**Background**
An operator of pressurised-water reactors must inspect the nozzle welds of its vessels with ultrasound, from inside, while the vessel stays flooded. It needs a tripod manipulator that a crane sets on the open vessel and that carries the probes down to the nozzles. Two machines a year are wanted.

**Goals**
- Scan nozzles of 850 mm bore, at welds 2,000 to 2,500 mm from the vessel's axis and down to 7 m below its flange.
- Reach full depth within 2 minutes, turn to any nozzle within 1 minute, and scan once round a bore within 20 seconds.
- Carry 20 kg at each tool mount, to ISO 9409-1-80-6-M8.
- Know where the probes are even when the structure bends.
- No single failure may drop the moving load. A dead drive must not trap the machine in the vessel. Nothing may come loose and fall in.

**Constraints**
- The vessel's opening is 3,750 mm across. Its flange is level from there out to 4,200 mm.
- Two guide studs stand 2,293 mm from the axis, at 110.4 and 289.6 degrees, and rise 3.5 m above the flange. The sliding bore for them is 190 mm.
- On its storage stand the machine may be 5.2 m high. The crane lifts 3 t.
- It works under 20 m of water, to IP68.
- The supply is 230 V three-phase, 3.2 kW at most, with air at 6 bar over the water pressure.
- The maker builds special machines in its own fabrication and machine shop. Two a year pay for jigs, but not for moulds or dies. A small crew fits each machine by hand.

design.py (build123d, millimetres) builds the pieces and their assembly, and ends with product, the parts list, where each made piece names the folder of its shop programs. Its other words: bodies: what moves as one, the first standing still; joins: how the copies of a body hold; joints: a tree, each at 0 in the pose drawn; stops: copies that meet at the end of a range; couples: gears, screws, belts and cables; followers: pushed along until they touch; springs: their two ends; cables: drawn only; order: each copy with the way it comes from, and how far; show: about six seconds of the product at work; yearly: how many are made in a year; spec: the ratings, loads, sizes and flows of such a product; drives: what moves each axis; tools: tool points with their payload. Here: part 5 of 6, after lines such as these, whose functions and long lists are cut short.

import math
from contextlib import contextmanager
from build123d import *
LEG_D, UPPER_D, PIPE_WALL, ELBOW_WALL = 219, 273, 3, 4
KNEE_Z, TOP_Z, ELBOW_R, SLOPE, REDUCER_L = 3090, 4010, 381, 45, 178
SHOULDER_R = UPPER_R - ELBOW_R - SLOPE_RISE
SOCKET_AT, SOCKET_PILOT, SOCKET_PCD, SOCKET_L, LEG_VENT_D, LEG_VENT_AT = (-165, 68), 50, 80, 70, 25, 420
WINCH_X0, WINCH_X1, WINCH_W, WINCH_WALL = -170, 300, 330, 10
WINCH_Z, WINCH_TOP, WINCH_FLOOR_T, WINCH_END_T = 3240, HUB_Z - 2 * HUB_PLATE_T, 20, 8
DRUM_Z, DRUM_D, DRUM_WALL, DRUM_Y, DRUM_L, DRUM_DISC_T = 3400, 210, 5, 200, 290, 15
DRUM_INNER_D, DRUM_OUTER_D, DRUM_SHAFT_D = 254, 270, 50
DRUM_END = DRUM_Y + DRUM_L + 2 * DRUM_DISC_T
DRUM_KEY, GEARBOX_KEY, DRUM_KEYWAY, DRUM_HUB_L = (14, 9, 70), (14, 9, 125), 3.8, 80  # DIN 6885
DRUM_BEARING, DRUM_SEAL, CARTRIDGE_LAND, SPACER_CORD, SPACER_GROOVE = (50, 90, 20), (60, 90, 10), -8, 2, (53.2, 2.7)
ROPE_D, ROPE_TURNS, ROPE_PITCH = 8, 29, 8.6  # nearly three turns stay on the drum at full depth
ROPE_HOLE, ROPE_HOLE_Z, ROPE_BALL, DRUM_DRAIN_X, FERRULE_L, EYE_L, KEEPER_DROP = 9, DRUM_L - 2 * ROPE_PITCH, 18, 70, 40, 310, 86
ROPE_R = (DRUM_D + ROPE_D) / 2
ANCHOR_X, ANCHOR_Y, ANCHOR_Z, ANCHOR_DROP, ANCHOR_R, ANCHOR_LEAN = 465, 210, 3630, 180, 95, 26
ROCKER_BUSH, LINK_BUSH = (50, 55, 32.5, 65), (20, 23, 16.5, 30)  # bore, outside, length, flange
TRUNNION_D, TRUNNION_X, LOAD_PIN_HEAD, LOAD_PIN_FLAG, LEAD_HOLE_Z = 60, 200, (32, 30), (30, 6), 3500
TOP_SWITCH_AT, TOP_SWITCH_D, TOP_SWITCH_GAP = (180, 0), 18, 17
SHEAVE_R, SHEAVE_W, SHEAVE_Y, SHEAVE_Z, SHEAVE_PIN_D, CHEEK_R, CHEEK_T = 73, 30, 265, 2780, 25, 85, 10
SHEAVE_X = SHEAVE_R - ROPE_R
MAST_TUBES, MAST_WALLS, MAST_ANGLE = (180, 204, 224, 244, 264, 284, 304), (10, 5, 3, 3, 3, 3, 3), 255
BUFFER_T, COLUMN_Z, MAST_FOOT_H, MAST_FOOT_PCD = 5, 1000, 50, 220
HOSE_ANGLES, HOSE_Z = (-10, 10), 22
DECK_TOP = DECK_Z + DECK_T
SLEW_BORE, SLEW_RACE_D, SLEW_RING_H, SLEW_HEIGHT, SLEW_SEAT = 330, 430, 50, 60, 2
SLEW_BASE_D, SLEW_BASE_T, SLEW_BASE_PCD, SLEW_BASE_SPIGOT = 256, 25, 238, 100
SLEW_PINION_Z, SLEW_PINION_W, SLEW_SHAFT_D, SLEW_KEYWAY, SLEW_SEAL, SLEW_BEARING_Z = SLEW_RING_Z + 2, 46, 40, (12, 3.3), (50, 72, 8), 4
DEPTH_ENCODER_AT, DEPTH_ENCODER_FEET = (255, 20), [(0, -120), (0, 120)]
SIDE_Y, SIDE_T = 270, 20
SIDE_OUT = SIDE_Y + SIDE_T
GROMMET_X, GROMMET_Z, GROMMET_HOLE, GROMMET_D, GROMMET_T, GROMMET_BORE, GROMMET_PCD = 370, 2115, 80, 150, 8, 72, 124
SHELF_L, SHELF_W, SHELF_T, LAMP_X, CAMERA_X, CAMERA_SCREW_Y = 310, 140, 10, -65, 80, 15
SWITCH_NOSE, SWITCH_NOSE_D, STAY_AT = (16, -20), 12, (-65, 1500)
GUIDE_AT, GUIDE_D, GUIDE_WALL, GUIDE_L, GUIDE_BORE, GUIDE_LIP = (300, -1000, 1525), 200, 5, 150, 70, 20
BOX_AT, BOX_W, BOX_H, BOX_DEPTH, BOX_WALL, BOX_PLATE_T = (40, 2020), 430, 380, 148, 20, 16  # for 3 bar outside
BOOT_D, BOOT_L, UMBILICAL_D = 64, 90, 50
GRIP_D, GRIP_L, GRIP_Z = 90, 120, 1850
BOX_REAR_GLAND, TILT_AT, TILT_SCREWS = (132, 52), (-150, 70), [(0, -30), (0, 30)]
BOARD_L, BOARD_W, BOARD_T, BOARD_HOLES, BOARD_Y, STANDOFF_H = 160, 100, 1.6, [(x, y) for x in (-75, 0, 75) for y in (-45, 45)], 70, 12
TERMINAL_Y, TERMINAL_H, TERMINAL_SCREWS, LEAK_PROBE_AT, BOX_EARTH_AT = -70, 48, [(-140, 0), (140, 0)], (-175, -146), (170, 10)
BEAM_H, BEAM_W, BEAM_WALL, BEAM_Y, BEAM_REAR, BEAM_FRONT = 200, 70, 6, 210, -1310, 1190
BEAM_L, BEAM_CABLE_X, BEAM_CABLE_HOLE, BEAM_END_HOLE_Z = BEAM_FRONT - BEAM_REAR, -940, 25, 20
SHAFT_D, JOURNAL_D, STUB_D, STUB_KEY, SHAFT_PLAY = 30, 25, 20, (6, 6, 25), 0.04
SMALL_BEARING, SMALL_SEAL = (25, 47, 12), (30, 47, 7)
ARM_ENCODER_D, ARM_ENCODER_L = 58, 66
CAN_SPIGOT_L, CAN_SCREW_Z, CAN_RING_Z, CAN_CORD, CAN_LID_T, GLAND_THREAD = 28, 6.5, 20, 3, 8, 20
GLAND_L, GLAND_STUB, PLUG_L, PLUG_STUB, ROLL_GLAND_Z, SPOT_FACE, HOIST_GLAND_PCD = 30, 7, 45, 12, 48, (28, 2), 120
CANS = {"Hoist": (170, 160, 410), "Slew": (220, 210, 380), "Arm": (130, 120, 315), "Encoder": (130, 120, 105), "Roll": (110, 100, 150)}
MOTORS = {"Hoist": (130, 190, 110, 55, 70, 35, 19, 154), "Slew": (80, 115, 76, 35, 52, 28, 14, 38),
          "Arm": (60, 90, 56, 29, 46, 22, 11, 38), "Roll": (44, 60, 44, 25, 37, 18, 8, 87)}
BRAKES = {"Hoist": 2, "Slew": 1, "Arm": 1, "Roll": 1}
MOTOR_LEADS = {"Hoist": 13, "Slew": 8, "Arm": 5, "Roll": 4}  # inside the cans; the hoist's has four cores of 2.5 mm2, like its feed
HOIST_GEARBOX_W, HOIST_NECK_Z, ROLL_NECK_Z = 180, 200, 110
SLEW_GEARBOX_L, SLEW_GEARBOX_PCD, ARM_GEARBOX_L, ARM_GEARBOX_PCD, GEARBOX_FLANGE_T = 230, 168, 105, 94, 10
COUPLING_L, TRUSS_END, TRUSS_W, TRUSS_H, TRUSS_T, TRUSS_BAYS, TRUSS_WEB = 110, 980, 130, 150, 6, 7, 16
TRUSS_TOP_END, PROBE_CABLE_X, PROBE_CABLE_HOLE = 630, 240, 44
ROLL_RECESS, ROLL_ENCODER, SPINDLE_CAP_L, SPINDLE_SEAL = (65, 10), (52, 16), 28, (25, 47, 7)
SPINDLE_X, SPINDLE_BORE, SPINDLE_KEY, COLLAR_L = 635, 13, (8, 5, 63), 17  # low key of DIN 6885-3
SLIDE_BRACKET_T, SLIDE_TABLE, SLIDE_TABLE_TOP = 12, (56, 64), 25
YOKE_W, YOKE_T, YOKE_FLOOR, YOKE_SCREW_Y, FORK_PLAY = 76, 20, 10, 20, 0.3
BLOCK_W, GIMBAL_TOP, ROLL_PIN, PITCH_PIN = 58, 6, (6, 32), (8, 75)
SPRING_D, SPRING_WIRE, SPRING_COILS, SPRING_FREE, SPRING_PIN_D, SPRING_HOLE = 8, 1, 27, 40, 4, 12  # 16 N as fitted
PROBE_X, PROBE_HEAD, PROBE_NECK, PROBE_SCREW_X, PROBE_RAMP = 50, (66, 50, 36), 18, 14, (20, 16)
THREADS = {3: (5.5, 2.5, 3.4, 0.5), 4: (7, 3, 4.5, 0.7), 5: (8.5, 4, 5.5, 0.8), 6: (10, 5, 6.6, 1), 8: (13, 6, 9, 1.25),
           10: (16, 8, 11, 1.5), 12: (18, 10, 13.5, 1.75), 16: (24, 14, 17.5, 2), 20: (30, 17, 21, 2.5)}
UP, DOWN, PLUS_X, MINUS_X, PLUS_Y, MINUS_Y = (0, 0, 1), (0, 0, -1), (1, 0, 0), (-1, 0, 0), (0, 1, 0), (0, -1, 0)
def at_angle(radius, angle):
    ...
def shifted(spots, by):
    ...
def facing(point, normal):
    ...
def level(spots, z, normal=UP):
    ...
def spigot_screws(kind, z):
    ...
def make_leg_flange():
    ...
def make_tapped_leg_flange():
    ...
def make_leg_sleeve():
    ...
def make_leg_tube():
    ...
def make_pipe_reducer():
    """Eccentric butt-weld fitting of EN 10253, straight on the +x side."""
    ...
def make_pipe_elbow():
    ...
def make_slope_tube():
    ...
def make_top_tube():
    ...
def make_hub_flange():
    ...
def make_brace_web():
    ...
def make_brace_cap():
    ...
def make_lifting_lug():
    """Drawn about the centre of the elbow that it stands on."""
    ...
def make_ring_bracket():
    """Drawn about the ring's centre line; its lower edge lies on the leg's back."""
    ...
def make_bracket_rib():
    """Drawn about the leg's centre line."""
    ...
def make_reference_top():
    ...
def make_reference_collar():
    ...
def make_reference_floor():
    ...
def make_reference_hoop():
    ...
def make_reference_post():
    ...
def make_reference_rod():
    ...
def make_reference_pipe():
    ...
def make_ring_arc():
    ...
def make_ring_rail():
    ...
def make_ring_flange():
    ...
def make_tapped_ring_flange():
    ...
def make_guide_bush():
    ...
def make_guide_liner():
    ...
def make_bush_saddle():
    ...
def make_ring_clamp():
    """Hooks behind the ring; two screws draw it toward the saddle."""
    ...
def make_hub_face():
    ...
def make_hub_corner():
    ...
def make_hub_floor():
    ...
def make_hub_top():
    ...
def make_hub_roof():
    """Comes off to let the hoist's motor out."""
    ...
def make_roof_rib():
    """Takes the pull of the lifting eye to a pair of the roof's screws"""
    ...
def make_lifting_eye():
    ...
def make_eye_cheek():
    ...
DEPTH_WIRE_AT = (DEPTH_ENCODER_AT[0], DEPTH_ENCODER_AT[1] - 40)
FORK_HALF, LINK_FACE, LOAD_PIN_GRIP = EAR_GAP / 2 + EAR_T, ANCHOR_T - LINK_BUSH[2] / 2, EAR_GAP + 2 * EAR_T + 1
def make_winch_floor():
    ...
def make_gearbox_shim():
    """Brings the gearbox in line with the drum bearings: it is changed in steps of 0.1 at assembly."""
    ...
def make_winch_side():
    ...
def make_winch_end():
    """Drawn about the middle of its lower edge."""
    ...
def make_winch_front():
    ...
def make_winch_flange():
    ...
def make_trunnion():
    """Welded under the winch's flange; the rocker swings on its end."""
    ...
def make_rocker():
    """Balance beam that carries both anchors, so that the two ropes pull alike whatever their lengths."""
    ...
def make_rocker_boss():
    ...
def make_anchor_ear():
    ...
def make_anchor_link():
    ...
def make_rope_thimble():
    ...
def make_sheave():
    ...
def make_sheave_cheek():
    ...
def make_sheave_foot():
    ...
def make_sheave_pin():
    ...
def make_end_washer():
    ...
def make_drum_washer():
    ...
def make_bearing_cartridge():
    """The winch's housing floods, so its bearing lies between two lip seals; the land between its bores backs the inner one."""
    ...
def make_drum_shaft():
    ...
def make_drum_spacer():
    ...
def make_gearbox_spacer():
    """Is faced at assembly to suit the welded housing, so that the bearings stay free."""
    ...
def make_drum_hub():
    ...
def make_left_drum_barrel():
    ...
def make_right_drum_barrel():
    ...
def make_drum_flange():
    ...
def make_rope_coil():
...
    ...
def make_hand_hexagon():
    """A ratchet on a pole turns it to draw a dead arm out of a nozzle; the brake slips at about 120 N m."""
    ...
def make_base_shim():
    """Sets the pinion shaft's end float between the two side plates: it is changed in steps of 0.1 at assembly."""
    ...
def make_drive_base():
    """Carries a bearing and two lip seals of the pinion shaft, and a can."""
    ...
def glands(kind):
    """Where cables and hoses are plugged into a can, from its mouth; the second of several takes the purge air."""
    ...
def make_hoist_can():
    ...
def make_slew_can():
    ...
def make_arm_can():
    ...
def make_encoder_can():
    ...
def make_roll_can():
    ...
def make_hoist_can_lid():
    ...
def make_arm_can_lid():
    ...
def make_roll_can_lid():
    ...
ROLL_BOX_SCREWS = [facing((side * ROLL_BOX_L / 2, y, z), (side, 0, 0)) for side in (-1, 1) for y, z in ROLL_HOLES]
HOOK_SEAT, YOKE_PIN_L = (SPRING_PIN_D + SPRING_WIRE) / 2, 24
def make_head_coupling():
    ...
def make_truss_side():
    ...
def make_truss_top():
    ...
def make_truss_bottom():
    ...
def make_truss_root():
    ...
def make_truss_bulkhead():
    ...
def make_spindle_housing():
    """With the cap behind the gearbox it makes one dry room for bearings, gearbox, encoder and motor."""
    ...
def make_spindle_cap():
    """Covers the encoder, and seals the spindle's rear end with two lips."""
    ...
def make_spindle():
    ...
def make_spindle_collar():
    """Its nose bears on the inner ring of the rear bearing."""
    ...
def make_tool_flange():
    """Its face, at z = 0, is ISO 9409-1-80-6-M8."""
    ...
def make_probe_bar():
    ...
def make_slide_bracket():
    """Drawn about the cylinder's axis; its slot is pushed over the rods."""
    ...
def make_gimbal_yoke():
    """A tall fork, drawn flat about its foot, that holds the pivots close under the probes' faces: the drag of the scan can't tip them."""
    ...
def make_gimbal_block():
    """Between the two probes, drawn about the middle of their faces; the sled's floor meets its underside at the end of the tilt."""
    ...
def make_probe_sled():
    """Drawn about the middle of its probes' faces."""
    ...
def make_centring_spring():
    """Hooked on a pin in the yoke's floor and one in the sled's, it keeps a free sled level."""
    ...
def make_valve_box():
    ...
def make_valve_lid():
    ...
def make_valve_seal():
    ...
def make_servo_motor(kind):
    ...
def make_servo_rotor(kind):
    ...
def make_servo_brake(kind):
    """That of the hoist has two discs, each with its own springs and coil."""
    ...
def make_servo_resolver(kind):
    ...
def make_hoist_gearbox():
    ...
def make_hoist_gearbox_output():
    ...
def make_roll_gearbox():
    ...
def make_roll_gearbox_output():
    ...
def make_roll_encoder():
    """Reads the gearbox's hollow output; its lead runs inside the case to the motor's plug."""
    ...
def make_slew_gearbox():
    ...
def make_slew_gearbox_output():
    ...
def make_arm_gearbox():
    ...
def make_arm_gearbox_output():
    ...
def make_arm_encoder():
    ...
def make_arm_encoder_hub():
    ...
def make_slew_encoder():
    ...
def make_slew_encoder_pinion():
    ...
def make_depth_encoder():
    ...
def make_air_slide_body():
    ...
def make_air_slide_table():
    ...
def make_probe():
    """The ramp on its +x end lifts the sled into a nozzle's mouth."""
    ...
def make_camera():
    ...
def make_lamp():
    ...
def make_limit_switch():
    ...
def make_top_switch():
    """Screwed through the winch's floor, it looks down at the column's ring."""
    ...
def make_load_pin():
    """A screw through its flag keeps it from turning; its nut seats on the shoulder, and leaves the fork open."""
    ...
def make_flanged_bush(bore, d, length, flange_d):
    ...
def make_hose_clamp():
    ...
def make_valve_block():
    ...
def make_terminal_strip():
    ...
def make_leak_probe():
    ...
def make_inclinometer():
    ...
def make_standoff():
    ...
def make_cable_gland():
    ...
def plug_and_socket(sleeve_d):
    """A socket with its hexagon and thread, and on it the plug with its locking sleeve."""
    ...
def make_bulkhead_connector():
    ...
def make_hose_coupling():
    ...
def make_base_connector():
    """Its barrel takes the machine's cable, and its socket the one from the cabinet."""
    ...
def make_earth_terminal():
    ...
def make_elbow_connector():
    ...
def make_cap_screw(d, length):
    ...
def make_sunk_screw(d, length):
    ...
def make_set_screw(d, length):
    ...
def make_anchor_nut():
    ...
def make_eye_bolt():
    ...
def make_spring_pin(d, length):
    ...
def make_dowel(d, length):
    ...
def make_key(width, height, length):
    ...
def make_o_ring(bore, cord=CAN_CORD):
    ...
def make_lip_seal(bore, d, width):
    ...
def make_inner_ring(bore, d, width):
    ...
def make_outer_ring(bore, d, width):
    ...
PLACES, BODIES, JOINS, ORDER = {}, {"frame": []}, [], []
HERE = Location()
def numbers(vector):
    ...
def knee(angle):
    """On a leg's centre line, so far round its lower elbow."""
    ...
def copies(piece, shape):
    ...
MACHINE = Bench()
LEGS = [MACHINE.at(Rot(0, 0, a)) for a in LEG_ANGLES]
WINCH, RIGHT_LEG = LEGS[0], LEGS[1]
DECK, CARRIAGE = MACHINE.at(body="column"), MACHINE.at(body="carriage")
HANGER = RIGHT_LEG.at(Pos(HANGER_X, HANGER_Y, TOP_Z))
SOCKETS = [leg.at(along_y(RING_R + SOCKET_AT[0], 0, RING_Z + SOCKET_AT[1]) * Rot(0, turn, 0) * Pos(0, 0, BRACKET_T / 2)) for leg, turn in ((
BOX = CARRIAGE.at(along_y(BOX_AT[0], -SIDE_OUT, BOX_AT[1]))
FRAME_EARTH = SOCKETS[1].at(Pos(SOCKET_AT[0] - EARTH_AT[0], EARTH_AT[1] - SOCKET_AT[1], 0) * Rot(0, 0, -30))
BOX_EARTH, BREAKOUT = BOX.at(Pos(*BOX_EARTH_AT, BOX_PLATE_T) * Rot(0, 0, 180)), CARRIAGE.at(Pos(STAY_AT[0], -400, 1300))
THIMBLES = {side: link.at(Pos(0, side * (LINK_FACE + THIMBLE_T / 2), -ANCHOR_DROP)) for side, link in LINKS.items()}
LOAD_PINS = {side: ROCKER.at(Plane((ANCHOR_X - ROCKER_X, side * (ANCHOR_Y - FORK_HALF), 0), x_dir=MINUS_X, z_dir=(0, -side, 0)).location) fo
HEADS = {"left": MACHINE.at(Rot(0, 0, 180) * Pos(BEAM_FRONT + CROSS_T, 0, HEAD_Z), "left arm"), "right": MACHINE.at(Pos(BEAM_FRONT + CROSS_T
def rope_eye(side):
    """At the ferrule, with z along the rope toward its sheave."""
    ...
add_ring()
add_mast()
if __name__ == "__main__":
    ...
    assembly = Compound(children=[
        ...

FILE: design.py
        *copies("Leg flange", make_leg_flange()),  # Leg flange
        *copies("Leg sleeve", make_leg_sleeve()),  # Leg sleeve
        *copies("Tapped leg flange", make_tapped_leg_flange()),  # Tapped leg flange
        *copies("Leg tube", make_leg_tube()),  # Leg tube
        *copies("Pipe reducer", make_pipe_reducer()),  # Pipe reducer
        *copies("Pipe elbow", make_pipe_elbow()),  # Pipe elbow
        *copies("Slope tube", make_slope_tube()),  # Slope tube
        *copies("Top tube", make_top_tube()),  # Top tube
        *copies("Hub flange", make_hub_flange()),  # Hub flange
        *copies("Brace web", make_brace_web()),  # Brace web
        *copies("Brace cap", make_brace_cap()),  # Brace cap
        *copies("Lifting lug", make_lifting_lug()),  # Lifting lug
        *copies("Ring bracket", make_ring_bracket()),  # Ring bracket
        *copies("Bracket rib", make_bracket_rib()),  # Bracket rib
        *copies("Reference top", make_reference_top()),  # Reference top
        *copies("Reference rod", make_reference_rod()),  # Reference rod
        *copies("Reference collar", make_reference_collar()),  # Reference collar
        *copies("Reference pipe", make_reference_pipe()),  # Reference pipe
        *copies("Reference post", make_reference_post()),  # Reference post
        *copies("Reference hoop", make_reference_hoop()),  # Reference hoop
        *copies("Reference floor", make_reference_floor()),  # Reference floor
        *copies("Cable hanger", make_cable_hanger()),  # Cable hanger
        *copies("Cable sleeve", make_cable_sleeve()),  # Cable sleeve
        *copies("Cable strap", make_cable_strap()),  # Cable strap
        *copies("Hanger rib", make_hanger_rib()),  # Hanger rib
        *copies("Cable liner", make_cable_liner()),  # Cable liner
        *copies("Cable bush", make_cable_bush()),  # Cable bush
        *copies("Leg grommet", make_leg_grommet()),  # Leg grommet
        *copies("Hub floor", make_hub_floor()),  # Hub floor
        *copies("Hub face", make_hub_face()),  # Hub face
        *copies("Hub corner", make_hub_corner()),  # Hub corner
        *copies("Hub top", make_hub_top()),  # Hub top
        *copies("Hub roof", make_hub_roof()),  # Hub roof
        *copies("Lifting eye", make_lifting_eye()),  # Lifting eye
        *copies("Eye cheek", make_eye_cheek()),  # Eye cheek
        *copies("Roof rib", make_roof_rib()),  # Roof rib
        *copies("Ring arc", make_ring_arc()),  # Ring arc
        *copies("Ring rail", make_ring_rail()),  # Ring rail
        *copies("Tapped ring flange", make_tapped_ring_flange()),  # Tapped ring flange
        *copies("Ring flange", make_ring_flange()),  # Ring flange
        *copies("Base connector", make_base_connector()),  # Base connector
        *copies("Earth terminal", make_earth_terminal()),  # Earth terminal
        *copies("Bush saddle", make_bush_saddle()),  # Bush saddle
        *copies("Ring clamp", make_ring_clamp()),  # Ring clamp
        *copies("Guide bush", make_guide_bush()),  # Guide bush
        *copies("Guide liner", make_guide_liner()),  # Guide liner
        *copies("Winch floor", make_winch_floor()),  # Winch floor
        *copies("Winch side", make_winch_side()),  # Winch side
        *copies("Winch end", make_winch_end()),  # Winch end
        *copies("Winch front", make_winch_front()),  # Winch front
        *copies("Trunnion", make_trunnion()),  # Trunnion
        *copies("Winch flange", make_winch_flange()),  # Winch flange
        *copies("Winch grommet", make_winch_grommet()),  # Winch grommet
        *copies("Top switch", make_top_switch()),  # Top switch
        *copies("Rocker", make_rocker()),  # Rocker
        *copies("Rocker boss", make_rocker_boss()),  # Rocker boss

        *copies("Rocker bush", make_flanged_bush(*ROCKER_BUSH)),  # Rocker bush
        *copies("Anchor ear", make_anchor_ear()),  # Anchor ear
        *copies("Gearbox shim", make_gearbox_shim()),  # Gearbox shim
        *copies("Hoist gearbox", make_hoist_gearbox()),  # Hoist gearbox
        *copies("Hoist gearbox output", make_hoist_gearbox_output()),  # Hoist gearbox output
        *copies("Hoist motor", make_servo_motor("Hoist")),  # Hoist motor
        *copies("Hoist rotor", make_servo_rotor("Hoist")),  # Hoist rotor
        *copies("Hoist brake", make_servo_brake("Hoist")),  # Hoist brake
        *copies("Hoist resolver", make_servo_resolver("Hoist")),  # Hoist resolver
        *copies("Hoist can", make_hoist_can()),  # Hoist can
        *copies("Hoist can lid", make_hoist_can_lid()),  # Hoist can lid
        *copies("Bulkhead connector", make_bulkhead_connector()),  # Bulkhead connector
        *copies("Hose coupling", make_hose_coupling()),  # Hose coupling
        *copies("Cable gland", make_cable_gland()),  # Cable gland
        *copies("Drum shaft", make_drum_shaft()),  # Drum shaft
        *copies("Key 14x9x125", make_key(*GEARBOX_KEY)),  # Key 14x9x125
        *copies("Gearbox spacer", make_gearbox_spacer()),  # Gearbox spacer
        *copies("Bearing cartridge", make_bearing_cartridge()),  # Bearing cartridge
        *copies("Bearing 6210 outer ring", make_outer_ring(*DRUM_BEARING)),  # Bearing 6210 outer ring
        *copies("Bearing 6210 inner ring", make_inner_ring(*DRUM_BEARING)),  # Bearing 6210 inner ring
        *copies("Lip seal 60", make_lip_seal(*DRUM_SEAL)),  # Lip seal 60
        *copies("Drum spacer", make_drum_spacer()),  # Drum spacer
        *copies("Key 14x9x70", make_key(*DRUM_KEY)),  # Key 14x9x70
        *copies("Drum hub", make_drum_hub()),  # Drum hub
        *copies("Left drum barrel", make_left_drum_barrel()),  # Left drum barrel
        *copies("Right drum barrel", make_right_drum_barrel()),  # Right drum barrel
        *copies("Drum flange", make_drum_flange()),  # Drum flange
        *copies("Drum washer", make_drum_washer()),  # Drum washer
        *copies("Rope ball", make_rope_ball()),  # Rope ball
        *copies("Rope coil", make_rope_coil()),  # Rope coil
        *copies("Anchor link", make_anchor_link()),  # Anchor link
        *copies("Link bush", make_flanged_bush(*LINK_BUSH)),  # Link bush
        *copies("Load pin", make_load_pin()),  # Load pin
        *copies("Rope thimble", make_rope_thimble()),  # Rope thimble
        *copies("Anchor nut", make_anchor_nut()),  # Anchor nut
        *copies("Rope ferrule", make_rope_ferrule()),  # Rope ferrule
        *copies("Eye bolt", make_eye_bolt()),  # Eye bolt
        *copies("Fixed tube", make_fixed_tube()),  # Fixed tube
        *copies("Mast key", make_mast_key()),  # Mast key
        *copies("Mast stop", make_mast_stop()),  # Mast stop
        *copies("Mast plug", make_mast_plug()),  # Mast plug
        *copies("Stage tube A", make_stage_tube_a()),  # Stage tube A
        *copies("Mast collar A", make_mast_collar_a()),  # Mast collar A
        *copies("Mast gib", make_mast_gib()),  # Mast gib
        *copies("Stage tube B", make_stage_tube_b()),  # Stage tube B
        *copies("Mast collar B", make_mast_collar_b()),  # Mast collar B
        *copies("Stage tube C", make_stage_tube_c()),  # Stage tube C
        *copies("Mast collar C", make_mast_collar_c()),  # Mast collar C
        *copies("Stage tube D", make_stage_tube_d()),  # Stage tube D
        *copies("Mast collar D", make_mast_collar_d()),  # Mast collar D
        *copies("Stage tube E", make_stage_tube_e()),  # Stage tube E
        *copies("Mast collar E", make_mast_collar_e()),  # Mast collar E
        *copies("Column", make_column()),  # Column
        *copies("Deck", make_deck()),  # Deck
        *copies("Deck flange", make_deck_flange()),  # Deck flange
        *copies("Deck shim", make_deck_shim()),  # Deck shim
        *copies("Deck skirt", make_deck_skirt()),  # Deck skirt
        *copies("Skirt lug", make_skirt_lug()),  # Skirt lug
        *copies("Column strip", make_column_strip()),  # Column strip
        *copies("Column ring", make_column_ring()),  # Column ring
        *copies("Sheave cheek", make_sheave_cheek()),  # Sheave cheek
        *copies("Sheave foot", make_sheave_foot()),  # Sheave foot
        *copies("Mast collar F", make_mast_collar_f()),  # Mast collar F
        *copies("Slewing inner ring", make_slewing_inner_ring()),  # Slewing inner ring
        *copies("Slewing gear ring", make_slewing_gear_ring()),  # Slewing gear ring
        *copies("Slew stop", make_slew_stop()),  # Slew stop
        *copies("Sheave", make_sheave()),  # Sheave
        *copies("Sheave pin", make_sheave_pin()),  # Sheave pin
        *copies("End washer", make_end_washer()),  # End washer
        *copies("Spring pin 6x50", make_spring_pin(6, 50)),  # Spring pin 6x50
        *copies("Slew plate", make_slew_plate()),  # Slew plate
        *copies("Tray wall", make_tray_wall()),  # Tray wall
        *copies("End wall", make_end_wall()),  # End wall
        *copies("Near side plate", make_near_side_plate()),  # Near side plate
        *copies("Shoe shim", make_shoe_shim()),  # Shoe shim
        *copies("Guide shoe", make_guide_shoe()),  # Guide shoe
        *copies("Grommet", make_grommet()),  # Grommet
        *copies("Camera boom", make_camera_boom()),  # Camera boom
        *copies("Camera shelf", make_camera_shelf()),  # Camera shelf
        *copies("Shelf rib", make_shelf_rib()),  # Shelf rib
        *copies("Tie bar", make_tie_bar()),  # Tie bar
        *copies("Far side plate", make_far_side_plate()),  # Far side plate
        *copies("Slew spacer", make_slew_spacer()),  # Slew spacer
        *copies("Slew dog", make_slew_dog()),  # Slew dog
        *copies("Mast foot", make_mast_foot()),  # Mast foot
        *copies("Foot buffer", make_foot_buffer()),  # Foot buffer
        *copies("Cage floor", make_cage_floor()),  # Cage floor
        *copies("Cage bar", make_cage_bar()),  # Cage bar
        *copies("Cage hoop", make_cage_hoop()),  # Cage hoop
        *copies("Cage rim", make_cage_rim()),  # Cage rim
        *copies("Parking coupling", plug_and_socket(22)),  # Parking coupling
        *copies("Parking socket", plug_and_socket(24)),  # Parking socket
        *copies("Slew base", make_slew_base()),  # Slew base
        *copies("Lip seal 50", make_lip_seal(*SLEW_SEAL)),  # Lip seal 50
        *copies("Slew gearbox", make_slew_gearbox()),  # Slew gearbox
        *copies("Slew gearbox output", make_slew_gearbox_output()),  # Slew gearbox output
        *copies("Slew motor", make_servo_motor("Slew")),  # Slew motor
        *copies("Slew rotor", make_servo_rotor("Slew")),  # Slew rotor
        *copies("Slew brake", make_servo_brake("Slew")),  # Slew brake
        *copies("Slew resolver", make_servo_resolver("Slew")),  # Slew resolver
        *copies("Slew pinion", make_slew_pinion()),  # Slew pinion
        *copies("Slew can", make_slew_can()),  # Slew can
        *copies("Slew can step", make_slew_can_step()),  # Slew can step
        *copies("Slew top can", make_slew_top_can()),  # Slew top can
        *copies("Slew can lid", make_slew_can_lid()),  # Slew can lid
        *copies("Slew encoder", make_slew_encoder()),  # Slew encoder
        *copies("Slew encoder pinion", make_slew_encoder_pinion()),  # Slew encoder pinion
        *copies("Depth encoder", make_depth_encoder()),  # Depth encoder
        *copies("Mast head", make_mast_head()),  # Mast head
        *copies("Head finger", make_head_finger()),  # Head finger
        *copies("Mast buffer", make_mast_buffer()),  # Mast buffer
        *copies("Upper cross head", make_upper_cross_head()),  # Upper cross head
        *copies("Left beam", make_left_beam()),  # Left beam
        *copies("Right beam", make_right_beam()),  # Right beam
        *copies("Beam end", make_beam_end()),  # Beam end
        *copies("Guide bar", make_guide_bar()),  # Guide bar
        *copies("Bar spacer", make_bar_spacer()),  # Bar spacer
        *copies("Rack shim", make_rack_shim()),  # Rack shim
        *copies("Rack", make_rack()),  # Rack
        *copies("Arm buffer", make_arm_buffer()),  # Arm buffer
        *copies("Truss root", make_truss_root()),  # Truss root
        *copies("Head coupling", make_head_coupling()),  # Head coupling
        *copies("Truss bottom", make_truss_bottom()),  # Truss bottom
        *copies("Truss bulkhead", make_truss_bulkhead()),  # Truss bulkhead
        *copies("Truss top", make_truss_top()),  # Truss top
        *copies("Truss side", make_truss_side()),  # Truss side
        *copies("Truss grommet", make_truss_grommet()),  # Truss grommet
        *copies("Valve box", make_valve_box()),  # Valve box
        *copies("Valve block", make_valve_block()),  # Valve block
        *copies("Valve seal", make_valve_seal()),  # Valve seal
        *copies("Valve lid", make_valve_lid()),  # Valve lid
        *copies("Roll gearbox", make_roll_gearbox()),  # Roll gearbox
        *copies("Roll gearbox output", make_roll_gearbox_output()),  # Roll gearbox output
        *copies("Roll encoder", make_roll_encoder()),  # Roll encoder
        *copies("Roll motor", make_servo_motor("Roll")),  # Roll motor
        *copies("Roll rotor", make_servo_rotor("Roll")),  # Roll rotor
        *copies("Roll brake", make_servo_brake("Roll")),  # Roll brake
        *copies("Roll resolver", make_servo_resolver("Roll")),  # Roll resolver
        *copies("Roll can", make_roll_can()),  # Roll can
        *copies("Roll can lid", make_roll_can_lid()),  # Roll can lid
        *copies("Spindle cap", make_spindle_cap()),  # Spindle cap
        *copies("Lip seal 25", make_lip_seal(*SPINDLE_SEAL)),  # Lip seal 25
        *copies("Spindle", make_spindle()),  # Spindle
        *copies("Tool flange", make_tool_flange()),  # Tool flange
        *copies("Spindle housing", make_spindle_housing()),  # Spindle housing
        *copies("Bearing 6005 outer ring", make_outer_ring(*SMALL_BEARING)),  # Bearing 6005 outer ring
        *copies("Bearing 6005 inner ring", make_inner_ring(*SMALL_BEARING)),  # Bearing 6005 inner ring
        *copies("Lip seal 30", make_lip_seal(*SMALL_SEAL)),  # Lip seal 30
        *copies("Key 8x5x63", make_key(*SPINDLE_KEY)),  # Key 8x5x63
        *copies("Spindle collar", make_spindle_collar()),  # Spindle collar
        *copies("Probe bar", make_probe_bar()),  # Probe bar
        *copies("Air slide body", make_air_slide_body()),  # Air slide body
        *copies("Air slide table", make_air_slide_table()),  # Air slide table
        *copies("Slide bracket", make_slide_bracket()),  # Slide bracket
        *copies("Gimbal yoke", make_gimbal_yoke()),  # Gimbal yoke
        *copies("Centring spring", make_centring_spring()),  # Centring spring
        *copies("Gimbal block", make_gimbal_block()),  # Gimbal block
        *copies("Probe sled", make_probe_sled()),  # Probe sled
        *copies("Probe", make_probe()),  # Probe
        *copies("Pinion shaft", make_pinion_shaft()),  # Pinion shaft
        *copies("Hand hexagon", make_hand_hexagon()),  # Hand hexagon
        *copies("Arm pinion", make_arm_pinion()),  # Arm pinion
        *copies("Spring pin 6x45", make_spring_pin(6, 45)),  # Spring pin 6x45
        *copies("Base shim", make_base_shim()),  # Base shim
        *copies("Drive base", make_drive_base()),  # Drive base
        *copies("Key 6x6x25", make_key(*STUB_KEY)),  # Key 6x6x25
        *copies("Arm gearbox", make_arm_gearbox()),  # Arm gearbox
        *copies("Arm gearbox output", make_arm_gearbox_output()),  # Arm gearbox output
        *copies("Arm motor", make_servo_motor("Arm")),  # Arm motor
        *copies("Arm rotor", make_servo_rotor("Arm")),  # Arm rotor
        *copies("Arm brake", make_servo_brake("Arm")),  # Arm brake
        *copies("Arm resolver", make_servo_resolver("Arm")),  # Arm resolver
        *copies("Arm can", make_arm_can()),  # Arm can
        *copies("Arm can lid", make_arm_can_lid()),  # Arm can lid
        *copies("Encoder base", make_drive_base()),  # Encoder base
        *copies("Arm encoder", make_arm_encoder()),  # Arm encoder
        *copies("Arm encoder hub", make_arm_encoder_hub()),  # Arm encoder hub
        *copies("Encoder can", make_encoder_can()),  # Encoder can
        *copies("Encoder can lid", make_arm_can_lid()),  # Encoder can lid
        *copies("Elbow connector", make_elbow_connector()),  # Elbow connector
        *copies("Lower cross head", make_lower_cross_head()),  # Lower cross head
        *copies("Beam grommet", make_beam_grommet()),  # Beam grommet
        *copies("Box back", make_box_back()),  # Box back
        *copies("Box gland wall", make_box_gland_wall()),  # Box gland wall
        *copies("Box side wall", make_box_side_wall()),  # Box side wall
        *copies("Standoff", make_standoff()),  # Standoff
        *copies("Valve and leak board", make_valve_and_leak_board()),  # Valve and leak board
        *copies("Terminal strip", make_terminal_strip()),  # Terminal strip
        *copies("Leak probe", make_leak_probe()),  # Leak probe
        *copies("Inclinometer", make_inclinometer()),  # Inclinometer
        *copies("Box seal", make_box_seal()),  # Box seal
        *copies("Box lid", make_box_lid()),  # Box lid
        *copies("Lamp", make_lamp()),  # Lamp
        *copies("Camera", make_camera()),  # Camera
        *copies("Cable arm foot", make_cable_arm_foot()),  # Cable arm foot
        *copies("Cable arm web", make_cable_arm_web()),  # Cable arm web
        *copies("Cable arm chord", make_cable_arm_chord()),  # Cable arm chord
        *copies("Limit switch", make_limit_switch()),  # Limit switch
        *copies("Hose clamp", make_hose_clamp()),  # Hose clamp
        *copies("Hose comb", make_hose_comb()),  # Hose comb
        *copies("Cap screw M3x8", make_cap_screw(3, 8)),  # Cap screw M3x8
        *copies("Cap screw M4x10", make_cap_screw(4, 10)),  # Cap screw M4x10
        *copies("Cap screw M4x16", make_cap_screw(4, 16)),  # Cap screw M4x16
        *copies("Cap screw M5x12", make_cap_screw(5, 12)),  # Cap screw M5x12
        *copies("Cap screw M5x16", make_cap_screw(5, 16)),  # Cap screw M5x16
        *copies("Cap screw M5x20", make_cap_screw(5, 20)),  # Cap screw M5x20
        *copies("Cap screw M5x45", make_cap_screw(5, 45)),  # Cap screw M5x45
        *copies("Cap screw M6x10", make_cap_screw(6, 10)),  # Cap screw M6x10
        *copies("Cap screw M6x16", make_cap_screw(6, 16)),  # Cap screw M6x16
        *copies("Cap screw M6x20", make_cap_screw(6, 20)),  # Cap screw M6x20
        *copies("Cap screw M6x25", make_cap_screw(6, 25)),  # Cap screw M6x25
        *copies("Cap screw M6x35", make_cap_screw(6, 35)),  # Cap screw M6x35
        *copies("Cap screw M6x45", make_cap_screw(6, 45)),  # Cap screw M6x45
        *copies("Cap screw M6x110", make_cap_screw(6, 110)),  # Cap screw M6x110
        *copies("Cap screw M8x16", make_cap_screw(8, 16)),  # Cap screw M8x16
        *copies("Cap screw M8x20", make_cap_screw(8, 20)),  # Cap screw M8x20
        *copies("Cap screw M8x25", make_cap_screw(8, 25)),  # Cap screw M8x25
        *copies("Cap screw M8x30", make_cap_screw(8, 30)),  # Cap screw M8x30
        *copies("Cap screw M8x35", make_cap_screw(8, 35)),  # Cap screw M8x35
        *copies("Cap screw M10x25", make_cap_screw(10, 25)),  # Cap screw M10x25
        *copies("Cap screw M10x30", make_cap_screw(10, 30)),  # Cap screw M10x30
        *copies("Cap screw M10x35", make_cap_screw(10, 35)),  # Cap screw M10x35
        *copies("Cap screw M12x16", make_cap_screw(12, 16)),  # Cap screw M12x16
        *copies("Cap screw M12x30", make_cap_screw(12, 30)),  # Cap screw M12x30
        *copies("Cap screw M12x35", make_cap_screw(12, 35)),  # Cap screw M12x35
        *copies("Cap screw M12x45", make_cap_screw(12, 45)),  # Cap screw M12x45
        *copies("Cap screw M12x50", make_cap_screw(12, 50)),  # Cap screw M12x50
        *copies("Cap screw M12x55", make_cap_screw(12, 55)),  # Cap screw M12x55
        *copies("Cap screw M12x100", make_cap_screw(12, 100)),  # Cap screw M12x100
        *copies("Cap screw M12x130", make_cap_screw(12, 130)),  # Cap screw M12x130
        *copies("Cap screw M16x40", make_cap_screw(16, 40)),  # Cap screw M16x40
        *copies("Cap screw M16x45", make_cap_screw(16, 45)),  # Cap screw M16x45
        *copies("Dowel 4x24", make_dowel(SPRING_PIN_D, YOKE_PIN_L)),  # Dowel 4x24
        *copies("Dowel 4x40", make_dowel(4, 40)),  # Dowel 4x40
        *copies("Dowel 6x32", make_dowel(*ROLL_PIN)),  # Dowel 6x32
        *copies("Dowel 8x20", make_dowel(8, 20)),  # Dowel 8x20
        *copies("Dowel 8x75", make_dowel(*PITCH_PIN)),  # Dowel 8x75
        *copies("O-ring 50", make_o_ring(DRUM_SHAFT_D, SPACER_CORD)),  # O-ring 50
        *copies("O-ring 60", make_o_ring(60)),  # O-ring 60
        *copies("O-ring 95", make_o_ring(95)),  # O-ring 95
        *copies("O-ring 115", make_o_ring(115)),  # O-ring 115
        *copies("O-ring 155", make_o_ring(155)),  # O-ring 155
        *copies("O-ring 205", make_o_ring(205)),  # O-ring 205
        *copies("Set screw M4x12", make_set_screw(4, 12)),  # Set screw M4x12
        *copies("Set screw M6x8", make_set_screw(6, 8)),  # Set screw M6x8
        *copies("Sunk screw M6x20", make_sunk_screw(6, 20)),  # Sunk screw M6x20
        *copies("Sunk screw M6x25", make_sunk_screw(6, 25)),  # Sunk screw M6x25
        *copies("Sunk screw M8x25", make_sunk_screw(8, 25)),  # Sunk screw M8x25
        *copies("Sunk screw M8x40", make_sunk_screw(8, 40)),  # Sunk screw M8x40
        *copies("Sunk screw M10x100", make_sunk_screw(10, 100)),  # Sunk screw M10x100
        *copies("Sunk screw M12x45", make_sunk_screw(12, 45)),  # Sunk screw M12x45
    ])

STEEL, ALUMINIUM, ACETAL = "stainless steel 304", "aluminium 6061-T6", "acetal (POM)"
MADE = {
    (STEEL, "stainless steel"): """Pedestal base, Pedestal plate, Foot, Post head, Leg flange, Tapped leg flange, Leg sleeve, Leg tube, Slope tube, Top tube, Hub flange, Brace web, Brace cap,
        Lifting lug, Ring bracket, Bracket rib, Reference top, Reference collar, Reference floor, Reference hoop, Reference post, Reference rod, Reference pipe, Ring arc, Ring rail,
        Ring flange, Tapped ring flange, Hub face, Hub corner, Hub floor, Hub top, Hub roof, Roof rib, Lifting eye, Eye cheek, Winch floor, Winch side, Winch end, Winch front,
        Winch flange, Trunnion, Rocker, Rocker boss, Anchor ear, Anchor link, Sheave cheek, Sheave pin, End washer, Drum washer, Bearing cartridge, Drum shaft, Drum spacer,
        Gearbox spacer, Drum hub, Left drum barrel, Right drum barrel, Drum flange, Fixed tube, Stage tube A, Stage tube B, Stage tube C, Stage tube D, Stage tube E, Column,
        Mast collar A, Mast collar B, Mast collar C, Mast collar D, Mast collar E, Mast collar F, Deck flange, Deck shim, Skirt lug, Sheave foot,
        Mast key, Mast stop, Mast plug, Mast head, Head finger, Column ring, Column strip, Cage floor, Cage bar, Cage hoop, Cage rim, Deck, Deck skirt, Slew stop,
        Slew dog, Cable sleeve, Cable hanger, Pinion shaft, Hand hexagon, Spindle, Spindle collar, Tool flange, Gimbal block, Centring spring,
        Roll can, Roll can lid, Shoe shim, Rack shim, Gearbox shim, Base shim, Hanger rib""",
    (STEEL, "grey stainless steel"): "Pedestal channel, Post side, Post rung, Post gusset, Cable arm chord, Cable arm web, Cable arm foot, Cable strap",
    ("stainless steel 420", "stainless steel"): "Rack, Arm pinion, Slew pinion",
    ("phosphor bronze", "bronze"): "Mast gib",
    (ALUMINIUM, "aluminium"): """Guide bush, Bush saddle, Ring clamp, Mast foot, Near side plate, Far side plate, Tie bar, Camera shelf, Shelf rib, Camera boom, Hose comb, Box back,
        Box gland wall, Box side wall, Box lid, Left beam, Right beam, Beam end, Guide bar, Bar spacer, Upper cross head, Lower cross head, Head coupling, Truss side, Truss top, Truss bottom,
        Truss root, Truss bulkhead, Spindle housing, Spindle cap, Probe bar, Slide bracket, Gimbal yoke, Valve box, Valve lid, Hoist can, Hoist can lid, Slew spacer""",
    (ALUMINIUM, "dark grey anodised aluminium"): "Slew base, Slew can, Slew can step, Slew top can, Slew can lid, Slew plate, Tray wall, End wall, Drive base, Arm can, Arm can lid, Rope thimble",
    (ALUMINIUM, "#d8404a anodised aluminium"): "Encoder base, Encoder can, Encoder can lid",
    (ACETAL, "white plastic"): "Guide shoe, Cable bush, Cable liner, Probe sled",
    (ACETAL, "black plastic"): "Guide liner, Sheave, Arm buffer",
    (ACETAL, "grey plastic"): "Grommet",
    ("rubber EPDM", "black rubber"): "Mast buffer, Foot buffer",
    ("FR4", "green"): "Valve and leak board",
}
SAME_SHAPE = {"Encoder base": "Drive base", "Encoder can lid": "Arm can lid"}
PIECES = {name: {"folder": SAME_SHAPE.get(name, name).lower().replace(" ", "_"), "material": material, "finish": finish}
          for (material, finish), names in MADE.items() for name in map(str.strip, names.split(","))}


def thread(d, place, depth, pitch=None, male=False):
    return {"male": male, "d": d, "pitch": pitch or THREADS[d][3], "from": numbers(place.position), "to": numbers((place * Pos(0, 0, -depth)).position)}


def tapped(d, depth, places):
    return [thread(d, place, depth) for place in places]


def buy(name, what, grams, material=STEEL, finish="stainless steel", threads=()):
    PIECES[name] = {"bought": what, "material": material, "finish": finish, "grams": grams, **({"threads": list(threads)} if threads else {})}


GEAR_MOTORS = {  # name, then grams of gearbox, output, motor, rotor, brake and resolver
    "Hoist": ("servo gear motor 2 kW 230 V 3000 rpm 6.4 N m, two independent brakes of 8 N m, resolver, thermal protector, bevel-helical hoist gearbox 160 to 1", 38000, 6000, 7000, 2500, 3400, 400),
    "Slew": ("servo gear motor 400 W 230 V 3000 rpm 1.27 N m, brake 1.3 N m, resolver, thermal protector, planetary gearbox 280 to 1", 10000, 5000, 1500, 600, 600, 200),
    "Arm": ("servo gear motor 200 W 230 V 3000 rpm 0.64 N m, brake 1 N m, resolver, thermal protector, planetary gearbox 100 to 1", 1400, 700, 700, 300, 330, 150),
    "Roll": ("servo gear motor 100 W 230 V 3000 rpm 0.32 N m, brake 0.5 N m, resolver, absolute output encoder, thermal protector, right-angle gearbox 500 to 1", 3000, 800, 330, 130, 200, 90),
}
GEARBOX_THREADS = {"Hoist": tapped(5, 12, spigot_screws("Hoist", HOIST_NECK_Z - CAN_SPIGOT_L)),
                   "Roll": tapped(5, 12, spigot_screws("Roll", ROLL_NECK_Z - CAN_SPIGOT_L)) + tapped(6, 16, ROLL_BOX_SCREWS)}
for kind, (what, *masses) in GEAR_MOTORS.items():
    for part, mass in zip(("gearbox", "gearbox output", "motor", "rotor", "brake", "resolver"), masses):
        buy(f"{kind} {part}", what, mass, finish="black paint" if part == "motor" else "stainless steel", threads=GEARBOX_THREADS.get(kind, ()) if part == "gearbox" else ())
buy("Roll encoder", GEAR_MOTORS["Roll"][0], 70, ALUMINIUM, "aluminium")
PIECES["Slew gearbox output"]["threads"] = tapped(10, 26, [facing((0, 0, SLEW_PINION_Z - DECK_TOP - SLEW_GEARBOX_Z + 1), DOWN)])

SLEWING_BEARING = "stainless four-point slewing bearing 330 x 568 x 60, 140 teeth of module 4, sealed"
AIR_SLIDE = "submersible guided air cylinder 16 x 40 with push-in fitting and 30 N return spring, 90 N at 6 bar"
MOUNT_THREADS = tapped(6, 14, level([(0, -CAMERA_SCREW_Y), (0, CAMERA_SCREW_Y)], 0, DOWN))
GLAND_THREADS, PLUG_THREADS = ([thread(GLAND_THREAD, HERE, stub, 1.5, True)] for stub in (GLAND_STUB, PLUG_STUB))
buy("Pipe elbow", "butt-weld elbow 45 degrees, 273 x 4, type 3D, EN 10253-3", 8000)
buy("Pipe reducer", "butt-weld eccentric reducer 273 x 219.1 x 3, EN 10253-3", 3300)
buy("Rope coil", "stainless wire rope 8 mm, 7 x 19, 20 m on the drum", 4850, finish="dark grey stainless steel")
buy("Rope ball", "swaged ball end for wire rope 8 mm", 18)
buy("Rope ferrule", "pressed ferrule for the eye of a wire rope 8 mm, EN 13411-3", 65)
buy("Eye bolt", "eye bolt DIN580 M8, 140 kg, stainless A2", 50, threads=[thread(8, HERE, 13, male=True)])
buy("Earth terminal", "bare crimp ring terminal M6, 1.5-2.5 mm2", 1, "copper", "tin")
buy("Box seal", "O-ring 470 x 4, EPDM", 21, "rubber EPDM", "black rubber")
buy("Valve seal", "O-ring 210 x 4, EPDM", 10, "rubber EPDM", "black rubber")
for length in (45, 50):
    buy(f"Spring pin 6x{length}", f"slotted spring pin ISO 8752 6 x {length}, stainless", 6)
buy("Slewing inner ring", SLEWING_BEARING, 23000, threads=tapped(12, SLEW_RING_H, level(SLEW_INNER_HOLES, SLEW_HEIGHT)))
buy("Slewing gear ring", SLEWING_BEARING, 37000, threads=tapped(12, 32, level(SLEW_OUTER_HOLES, 0, DOWN)))
buy("Slew encoder", "submersible absolute multi-turn encoder 24 V with measuring pinion", 2400)
buy("Slew encoder pinion", PIECES["Slew encoder"]["bought"], 800)
buy("Depth encoder", "submersible draw-wire encoder, 10 m, absolute, 24 V", 6000, finish="grey stainless steel")
buy("Arm encoder", "absolute multi-turn encoder 24 V, blind hollow shaft 20", 450, ALUMINIUM, "aluminium")
buy("Arm encoder hub", PIECES["Arm encoder"]["bought"], 150)
buy("Air slide body", AIR_SLIDE, 750, ALUMINIUM, "aluminium")
buy("Air slide table", AIR_SLIDE, 260, threads=tapped(5, 10, level([(0, -YOKE_SCREW_Y), (0, YOKE_SCREW_Y)], SLIDE_TABLE_TOP)))
buy("Probe", "ultrasonic contact probe 2 MHz with ramped wedge and threaded inserts", 170, "acrylic", "light grey plastic", tapped(4, 9, level([(-PROBE_SCREW_X, 0), (PROBE_SCREW_X, 0)], 0, DOWN)))
buy("Camera", "underwater pan-and-tilt camera 24 V 15 W", 4000, ALUMINIUM, "black paint", MOUNT_THREADS)
buy("Lamp", "underwater LED lamp 24 V 12 W", 1500, threads=MOUNT_THREADS)
buy("Limit switch", "submersible inductive limit switch 24 V, flush, range 4 mm on all metals", 250, "PBT-GF30", "#d8404a plastic")
buy("Valve block", "manifold with two 3/2 solenoid valves 24 V 1 W, regulator, push-in fittings and a common exhaust port", 260, ALUMINIUM, "aluminium")
buy("Terminal strip", "terminal strip on its rail, 48 two-level terminals with earth, 500 V 20 A", 750, "PA6-GF30 V0", "grey plastic")
buy("Leak probe", "leak sensor with two electrodes", 8, "PBT-GF30", "black plastic")
buy("Inclinometer", "two-axis inclinometer 24 V, range 1 degree, resolution 0.001 degree, 4 to 20 mA", 110, ALUMINIUM, "aluminium")
buy("Standoff", "hexagon standoff M3 x 12, male and female", 2, "brass C360", "nickel", [thread(3, HERE, 5, male=True), thread(3, Pos(0, 0, STANDOFF_H), 8)])
buy("Cable gland", "stainless cable gland M20 x 1.5 with O-ring and an insert for one lead of 5 to 13 mm or two of 5 mm, IP68", 45, threads=GLAND_THREADS)
buy("Bulkhead connector", "underwater bulkhead socket M20 x 1.5 with O-ring, and its keyed plug, for power and signal cores, 600 V 25 A, 30 bar", 110, threads=PLUG_THREADS)
buy("Hose coupling", "stainless self-sealing bulkhead quick coupling M20 x 1.5 with O-ring, for a single or twin air hose, 16 bar", 90, threads=PLUG_THREADS)
buy("Parking coupling", "stainless blind parking nipple M20 x 1.5, with the hose's self-sealing coupler on it, 16 bar", 95, threads=PLUG_THREADS)
buy("Parking socket", "underwater dummy socket M20 x 1.5, closed and without leads, with the cable's plug sealed in it, 30 bar", 100, threads=PLUG_THREADS)
buy("Hose clamp", "twin hose clamp for two hoses of 12 mm, with cover plate", 80, "PA6", "black plastic")
buy("Top switch", "submersible inductive limit switch M18 x 1, 24 V, range 20 mm", 120, threads=[thread(TOP_SWITCH_D, HERE, WINCH_FLOOR_T, 1, True)])
buy("Load pin", "submersible load pin 20 mm, 20 kN, 24 V, 4 to 20 mA, with flag and M16 end", 380, threads=[thread(16, Pos(0, 0, -LOAD_PIN_GRIP), 22, male=True)])
for name, bush, mass in (("Rocker bush", ROCKER_BUSH, 130), ("Link bush", LINK_BUSH, 16)):
    buy(name, "flanged plain bush {} x {} x {}, bronze with PTFE lining".format(*bush), mass, "phosphor bronze", "bronze")
for name, hole, wall, mass in (("Truss grommet", PROBE_CABLE_HOLE, TRUSS_T, 80), ("Leg grommet", LEG_VENT_D, PIPE_WALL, 7),
                               ("Beam grommet", BEAM_CABLE_HOLE, BEAM_WALL, 8), ("Winch grommet", BEAM_CABLE_HOLE, WINCH_END_T, 8)):
    buy(name, f"snap-in cable grommet for a hole of {hole} in a wall of {wall}", mass, ACETAL, "black plastic")
buy("Base connector", "underwater supply socket 230 V 20 A with signal, coax and air contacts, keyed", 1900)
buy("Elbow connector", "underwater right-angle connector M20 x 1.5, 12 poles, keyed", 350, finish="#d8404a plastic", threads=GLAND_THREADS)
for ring, mass in (("inner", 150), ("outer", 310)):
    buy(f"Bearing 6210 {ring} ring", "stainless ball bearing 6210-2RS, 50 x 90 x 20", mass)
    PIECES[f"Bearing 6005 {ring} ring"] = {"bought": "BEARING 6005", "material": "stainless steel 420", "finish": "stainless steel"}  # sealed, 2RS
for seal in (SPINDLE_SEAL, SMALL_SEAL, SLEW_SEAL, DRUM_SEAL):
    buy(f"Lip seal {seal[0]}", "rotary shaft seal {} x {} x {}, EPDM, pressure type for 5 bar".format(*seal), round(seal[1] / 3), "rubber EPDM", "black rubber")
for key in (STUB_KEY, SPINDLE_KEY, DRUM_KEY, GEARBOX_KEY):
    buy("Key {}x{}x{}".format(*key), "parallel key DIN 6885{} A {} x {} x {}".format("-3" * (key == SPINDLE_KEY), *key), round(math.prod(key) * 0.0075))
PIECES["Anchor nut"] = {"bought": "ISO7040 M16", "material": STEEL, "finish": "stainless steel"}
STANDARDS = {"Cap screw": "ISO4762", "Sunk screw": "ISO10642", "Set screw": "ISO4026", "Dowel": "ISO2338"}  # screws are set with thread locker
for name in PLACES:
    family, _, size = name.rpartition(" ")
    if family in STANDARDS:
        PIECES[name] = {"bought": f"{STANDARDS[family]} {size}", "material": STEEL, "finish": "stainless steel"}
    elif family == "O-ring":
        PIECES[name] = {"bought": f"ORING {size}x{SPACER_CORD if int(size) == DRUM_SHAFT_D else CAN_CORD}", "material": "rubber EPDM", "finish": "black rubber"}

CABLES = []


def cable(d, finish, *runs):
    """Each run is a bench and points in its frame. A point may end in the cable's direction; otherwise its neighbours give it."""
    marks = [(bench, p) for bench, *points in runs for p in points]
    spots = [Vector(bench.point(*p[:3])) for bench, p in marks]
    chords = [(b - a).normalized() for a, b in zip(spots, spots[1:])]
    ways = [Vector(bench.way(p[3])) if len(p) > 3 else chords[max(k - 1, 0)] + chords[min(k, len(chords) - 1)] for k, (bench, p) in enumerate(marks)]
    CABLES.append({"d": d, "finish": finish, "through": [[bench.body, numbers(spot), numbers(way.normalized())] for (bench, _), spot, way in zip(marks, spots, ways)]})


def out_of(bench, place, x=0, inside=20):
    """The run that leaves a gland, from so far inside."""
    return bench.at(place), (x, 0, -inside, UP), (x, 0, GLAND_L + 5, UP)


def into(bench, place, x=0, inside=20):
    return bench.at(place), (x, 0, GLAND_L + 5, DOWN), (x, 0, -inside, DOWN)


def to_plug(bench, place, x=0, y=0):
    return bench.at(place), (x, y, PLUG_L + 10, DOWN), (x, y, PLUG_L, DOWN)


def from_plug(bench, place, x=0, y=0):
    return bench.at(place), (x, y, PLUG_L, UP), (x, y, PLUG_L + 10, UP)

def motor_lead(bench, kind, flange_z):
    """Inside a can, from its socket to the motor's plug; two spare turns let it be plugged in before the can goes on.
    The bench stands at the can's mouth, flange_z under the motor."""
    d, length, _, brake, resolver_d, resolver = MOTORS[kind][:6]
    socket, plug_z = glands(kind)[0] * Pos(0, 0, -PLUG_STUB), flange_z + length + BRAKES[kind] * brake + resolver / 2
    x, y, z = socket.position
    radius, start = min(d / 2 + 14, 64), math.degrees(math.atan2(y, x)) + 60
    if kind == "Hoist":  # round the brakes, and down into the motor's back
        falling = lambda angle, height: (*at_angle(radius, angle), height, (*at_angle(1, angle + 90), -0.6))
        spare, end = [falling(start - 25, z - 60), *turns((0, 0), radius, z - 85, flange_z + length + 28, start + 35, start + 635)], falling(start + 715, flange_z + length)
    else:
        spare = turns((0, 0), radius, z + {"Roll": 8, "Slew": -50}.get(kind, -28), plug_z, start, start + 720)
        if kind == "Arm":  # its socket lies on the can's axis
            spare[:1] = [(*at_angle(radius / 2, start + 5), z - 24, (*at_angle(1, start + 20), -0.3))]
        end = (*at_angle(resolver_d / 2, start + 130), plug_z, (*at_angle(1, start + 245), 0))
        spare.append((*at_angle(0.6 * radius + 0.2 * resolver_d, start + 65), plug_z, (*at_angle(1, start + 175), 0)))
    cable(MOTOR_LEADS[kind], BLACK, (bench.at(socket), (0, 0, 0, DOWN)), (bench, *spare, end))
    for port in glands(kind)[2:]:  # the sensors' cores go on in the motor's cable
        middle = (port.position + socket.position) / 2
        cable(4, RED, (bench.at(port), (0, 0, -PLUG_STUB, DOWN)), (bench, (middle.X, middle.Y, z - 14)), (bench.at(socket), (-5, 0, 0, UP)))


def encoder_lead(bench):
    """Inside an arm encoder's can, from its connector to the encoder's side; a spare turn lets it be plugged in before the can goes on.
    The bench stands at the can's mouth."""
    socket, back, radius = CANS["Encoder"][2] + CAN_LID_T - GLAND_STUB, CAN_SPIGOT_L + ARM_ENCODER_L, ARM_ENCODER_D / 2 + 22
    over, plug_z = back + 2, back - 15
    cable(3, BLACK, (bench, (0, 0, socket, DOWN), (11, 0, over, PLUS_X), *turns((0, 0), radius, over, plug_z, 45, 405), (*at_angle(ARM_ENCODER_D / 2, 90), plug_z, MINUS_Y)))


def terminal(pole):
    return BOX, (10.4 * (pole - 11.5), TERMINAL_Y, BOX_PLATE_T + TERMINAL_H, UP)


def board_socket(x, y):
    return BOX, (x, BOARD_Y + y, BOX_PLATE_T + STANDOFF_H + BOARD_T + 9, UP)


def ending(run, aim=DOWN):
    """The same terminal, for a lead that arrives at it."""
    return run[0], (*run[1][:3], aim)


def from_box(gland, source, x=0):
    """From a terminal, across the box and out of a gland."""
    (sx, sy, _, _), spot = source[1], gland.position
    return ending(source, (0, math.copysign(0.5, spot.Y), 1)), (BOX, ((sx + spot.X) / 2 + x, (sy + spot.Y * 0.8) / 2, max(spot.Z, BOX_PLATE_T + TERMINAL_H + 20))), out_of(BOX, gland, x)


def turns(centre, radius, z0, z1, start, end, step=60):
    """Points of a helix about z, from one angle to the other."""
    count = round(abs(end - start) / step)
    angles = [start + (end - start) * k / count for k in range(count + 1)]
    return [(*shifted([at_angle(radius, a)], centre)[0], z0 + (z1 - z0) * k / count, (*at_angle(1, a + math.copysign(90, end - start)), 0)) for k, a in enumerate(angles)]


def hanging_turn(start, end, z):
    """Points of the half circle at the foot of a loop, which comes down at start and goes up at end."""
    radius, (dx, dy) = math.dist(start, end) / 2, [(b - a) / math.dist(start, end) for a, b in zip(start, end)]
    return [(start[0] + dx * radius * (1 - c), start[1] + dy * radius * (1 - c), z - radius * s, (dx * s, dy * s, -c)) for c, s in (at_angle(1, a) for a in range(0, 181, 45))]


def across(x, dx, dz, far=True):
    """In at a near grommet, and out at the far one."""
    return CARRIAGE, *[(x + dx, y, GROMMET_Z + dz, PLUS_Y) for y in (-SIDE_OUT - 20, SIDE_OUT + 20 if far else 10 - SIDE_Y)]


BLACK, GREY, RED, ORANGE, BLUE, TURQUOISE = "black rubber", "grey plastic", "#c8202c plastic", "#f07828 plastic", "#1478d8 plastic", "#1c9cb8 plastic"
TOP_GLANDS, BOTTOM_GLANDS = [[facing((x, side * BOX_H / 2, BOX_PLATE_T + depth), (0, side, 0)) for x, depth in BOX_GLANDS[:-1] + [(-side * BOX_REAR_GLAND[0], BOX_REAR_GLAND[1])]] for side in (1, -1)]
SLEW_CAN, EARTH = DECK.at(Pos(*SLEW_MOTOR_AT, DECK_TOP + SLEW_BASE_T)), "#9cc020 plastic"
LEFT_DRIVE, RIGHT_DRIVE = DRIVE_SPOTS
HOIST_CAN = WINCH.at(Pos(0, 0, DRUM_Z + HOIST_NECK_Z - CAN_SPIGOT_L))


def add_ropes():
    wrap = lambda radius, angles, turn: [(x, 0, z, (-turn * z, 0, turn * x)) for x, z in (at_angle(radius, a) for a in angles)]
    for side in (-1, 1):
        y, eye, half = side * (DRUM_END - DRUM_DISC_T - (ROPE_TURNS + 0.5) * ROPE_PITCH), rope_eye(side), ROPE_D / 2
        cable(ROPE_D, "stainless steel", (WINCH.at(Pos(0, y, DRUM_Z), "drums"), *wrap(ROPE_R, [170], 1)), (WINCH, (-ROPE_R, y, DRUM_Z - 20, DOWN)),
              (WINCH.at(Pos(SHEAVE_X, side * SHEAVE_Y, SHEAVE_Z), "column"), *wrap(SHEAVE_R + 0.5, (180, 230, 285, 360 - ANCHOR_LEAN), 1)),
              (eye, (half, 0, FERRULE_L + 15, DOWN), (half, 0, -10, DOWN)), (THIMBLES[side], *wrap(ANCHOR_R - ROPE_D + 0.5, (195, 143, 90, 37, -15), -1)),
              (eye, (-half, 0, -10, UP), (-half, 0, FERRULE_L + 6, UP)))
    cable(1.5, "stainless steel", (WINCH.at(body="column"), (*DEPTH_WIRE_AT, DECK_TOP + 185)), (WINCH, (*DEPTH_WIRE_AT, WINCH_Z - WINCH_FLOOR_T - 36)))


def add_supply():
    # The umbilical is 15.7 m long, and nothing branches from it before its boot. Over the vessel its parked bight is let go, and runs through the hanger until
    # a moulded grip lands on the bush. Then 11 m hang in one loop under the carriage, like a lift's travelling cable: the loop feeds up through the carriage's
    # bush on the way down, its own weight takes it back on the way up, and 2 m are left at full depth. Bight and grip lie behind the right leg
    cable(GRIP_D, BLACK, (RIGHT_LEG, (1955, 250, GRIP_Z + GRIP_L), (1955, 250, GRIP_Z)))
    bight = (1850, 240, 3460), (1955, 250, 2950, DOWN), *hanging_turn((1955, 250), (1995, 590), 1035), (1975, 560, 2850), (1810, 480, 3400)
    cable(UMBILICAL_D, BLACK, (SOCKETS[1], (0, 0, SOCKET_L, UP)), (RIGHT_LEG, *bight, (1730, 300, 3760), (1660, 45, 3945), (1440, -280, 4045), (1190, -435, 4140), (1000, -520, 4205)),
          (HANGER, (0, 0, GUIDE_L / 2, DOWN), (0, 0, -GUIDE_L, DOWN)), (CARRIAGE.at(Pos(*GUIDE_AT)), (0, 0, GUIDE_L, DOWN), (0, 0, -GUIDE_L / 2 - GUIDE_LIP, DOWN)),
          (CARRIAGE, (385, -1000, 1040)), (MACHINE, (505, -1000, 570), (400, -1070, 360), *turns((-90, -930), 345, 320, 390, -65, -560, 70), (-280, -590, 560)), (CARRIAGE, (-130, -430, 960)),
          (BREAKOUT, (0, 0, -BOOT_L, UP)))
    cable(BOOT_D, BLACK, (BREAKOUT, (0, 0, -BOOT_L), (0, 0, 0)))  # the boot that is moulded on the umbilical where its leads part
    cable(3, "stainless steel", (BREAKOUT, (0, BOOT_D / 2 - 4, 0)), (CARRIAGE, (STAY_AT[0], -SIDE_OUT - 24, STAY_AT[1] - 17)))  # the stay that takes the umbilical's pull
    cable(2.4, EARTH, (FRAME_EARTH, (11, 0, 2, PLUS_X), (24, 0, 8), (43, 0, 22, PLUS_X)))
    cable(2.4, EARTH, (BOX_EARTH, (11, 0, 2, PLUS_X), (35, 10, 25), (50, 55, 72)), ending(terminal(22)))
    for k, gland in enumerate(BOTTOM_GLANDS[:4]):
        cable(12, GREY, (BREAKOUT, (12 * k - 18, 0, 0, UP), (32 * k - 25, 0, 260)), into(BOX, gland), ending(terminal(1 + 4 * k), (0, 0.6, -1)))
    vent, (power, purge, sensors) = RIGHT_LEG.at(knee(SLOPE) * Pos(0, 0, LEG_VENT_AT)), glands("Hoist")
    for d, finish, port, side, gap in ((13, ORANGE, power, 1, 3.5), (6, BLUE, purge, -1, -6.8)):
        cable(d, finish, (SOCKETS[1], (20 * side, -20, SOCKET_L, UP)), (vent, (90 + gap, 215, -130), (gap, UPPER_D / 2 + 15, 0, MINUS_Y), (gap, UPPER_D / 2 - 25, 0, MINUS_Y), (gap, 0, 250, UP)),
              (RIGHT_LEG, (SHOULDER_R, 2 * gap, TOP_Z, MINUS_X), (190, 2 * gap, TOP_Z + 80)), to_plug(HOIST_CAN, port))
    motor_lead(HOIST_CAN, "Hoist", CAN_SPIGOT_L)
    down = lambda y: (WINCH, (110, y - 30, TOP_Z + 60), (168, y, TOP_Z - 80, DOWN), (168, y, LEAD_HOLE_Z + 70, DOWN))
    cable(5, BLACK, from_plug(HOIST_CAN, sensors, 4), down(0), (WINCH, (*TOP_SWITCH_AT, WINCH_Z + 22, DOWN)))
    for side, pin in LOAD_PINS.items():
        cable(5, BLACK, from_plug(HOIST_CAN, sensors, -2, 3 * side), down(7 * side), (WINCH, (WINCH_X1 - 30, 3 * side, LEAD_HOLE_Z, PLUS_X), (WINCH_X1 + 15, 3 * side, LEAD_HOLE_Z, PLUS_X), (430, 50 * side, LEAD_HOLE_Z + 30)),
              (pin, (0, 0, LOAD_PIN_HEAD[1] + 15, DOWN), (0, 0, LOAD_PIN_HEAD[1], DOWN)))
    cable(5, RED, terminal(3), (BOX, (-85, 15, 90)), ending(board_socket(-66, 30)))
    cable(6, GREY, terminal(15), (BOX, (30, -20, 95)), ending(board_socket(21, -34)))
    cable(4, GREY, (BOX, (*TILT_AT, BOX_PLATE_T + 26, UP), (-130, 0, 85)), ending(terminal(4)))
    cable(3, BLACK, board_socket(-38, -34), (BOX, (-150, -30, 55), (*LEAK_PROBE_AT, BOX_PLATE_T + 12, DOWN)))


def add_slew_cables():
    power, purge, angle, depth = glands("Slew")
    top = power.position.Z
    for k, (finish, gland) in enumerate(((BLUE, purge), (BLACK, power))):
        x, spot = 478 - 40 * k, gland.position
        cable(12, finish, (BREAKOUT, (10, 14 - 28 * k, 0, UP)), (CARRIAGE, (35 - 14 * k, -385, 1490), (140 - 14 * k, -345, 1690), (290, -308, 1755 + 14 * k), (x, -308, 1830, UP), (x, -315, 2170, UP),
                                                                  (x - 25, -395 - 15 * k, 2390), (345 - 20 * k, -420, 2500), *turns((0, 0), 470 - 20 * k, 2445, 2445, -75, -315)),
              (DECK, *turns((0, 0), 470 - 20 * k, 2445, 2445, -360, -380, 20)[:1], (365 + 8 * k, -205 + 14 * k, 2575), (415 + 8 * k, -120 + 14 * k, 2950, UP)),
              (SLEW_CAN, (105, -110 + 14 * k, top + 10), (spot.X / 2 + 40, spot.Y / 2 - 45, top + 105 + 4 * k)), to_plug(SLEW_CAN, gland))
    motor_lead(SLEW_CAN, "Slew", CAN_SPIGOT_L + SLEW_GEARBOX_L)
    cable(8, RED, from_plug(SLEW_CAN, angle), (SLEW_CAN, (-10, -80, top + 80), (35, -165, top - 110)), (DECK.at(Pos(*SLEW_ENCODER_AT, DECK_TOP)), (15, 0, 270), (0, 0, 180, DOWN)))
    cable(10, RED, from_plug(SLEW_CAN, depth), (SLEW_CAN, (20, -115, top + 95), (55, -175, top + 10), (90, -200, top - 230)), (DECK, (320, -260, 2770), (60, -425, 2690), (-120, -330, DECK_TOP + 115)),
          (DECK.at(WINCH.frame * Pos(*DEPTH_ENCODER_AT, DECK_TOP)), (0, 100, 115, MINUS_Y)))
    foot = DECK.at(Rot(0, 0, MAST_ANGLE))
    for finish, z, dx, angle, port in zip((BLUE, BLACK), (1050, 1160), (-10, 10), HOSE_ANGLES, FOOT_PORTS):
        # Air and signals for a tool under the mast's foot; while none is fitted both end in blind parking sockets. Two turns round the cage let the carriage slew
        cable(12, finish, (BREAKOUT, (dx, 20, 0, UP), (dx + 50, 55, 55)), (DECK, *turns((10, 0), 280, z + 90, z, -50, 550 + angle)),
              (foot, (*at_angle(262, angle - 17), COLUMN_Z + HOSE_Z + (z - 1040) / 6)), to_plug(foot, port))
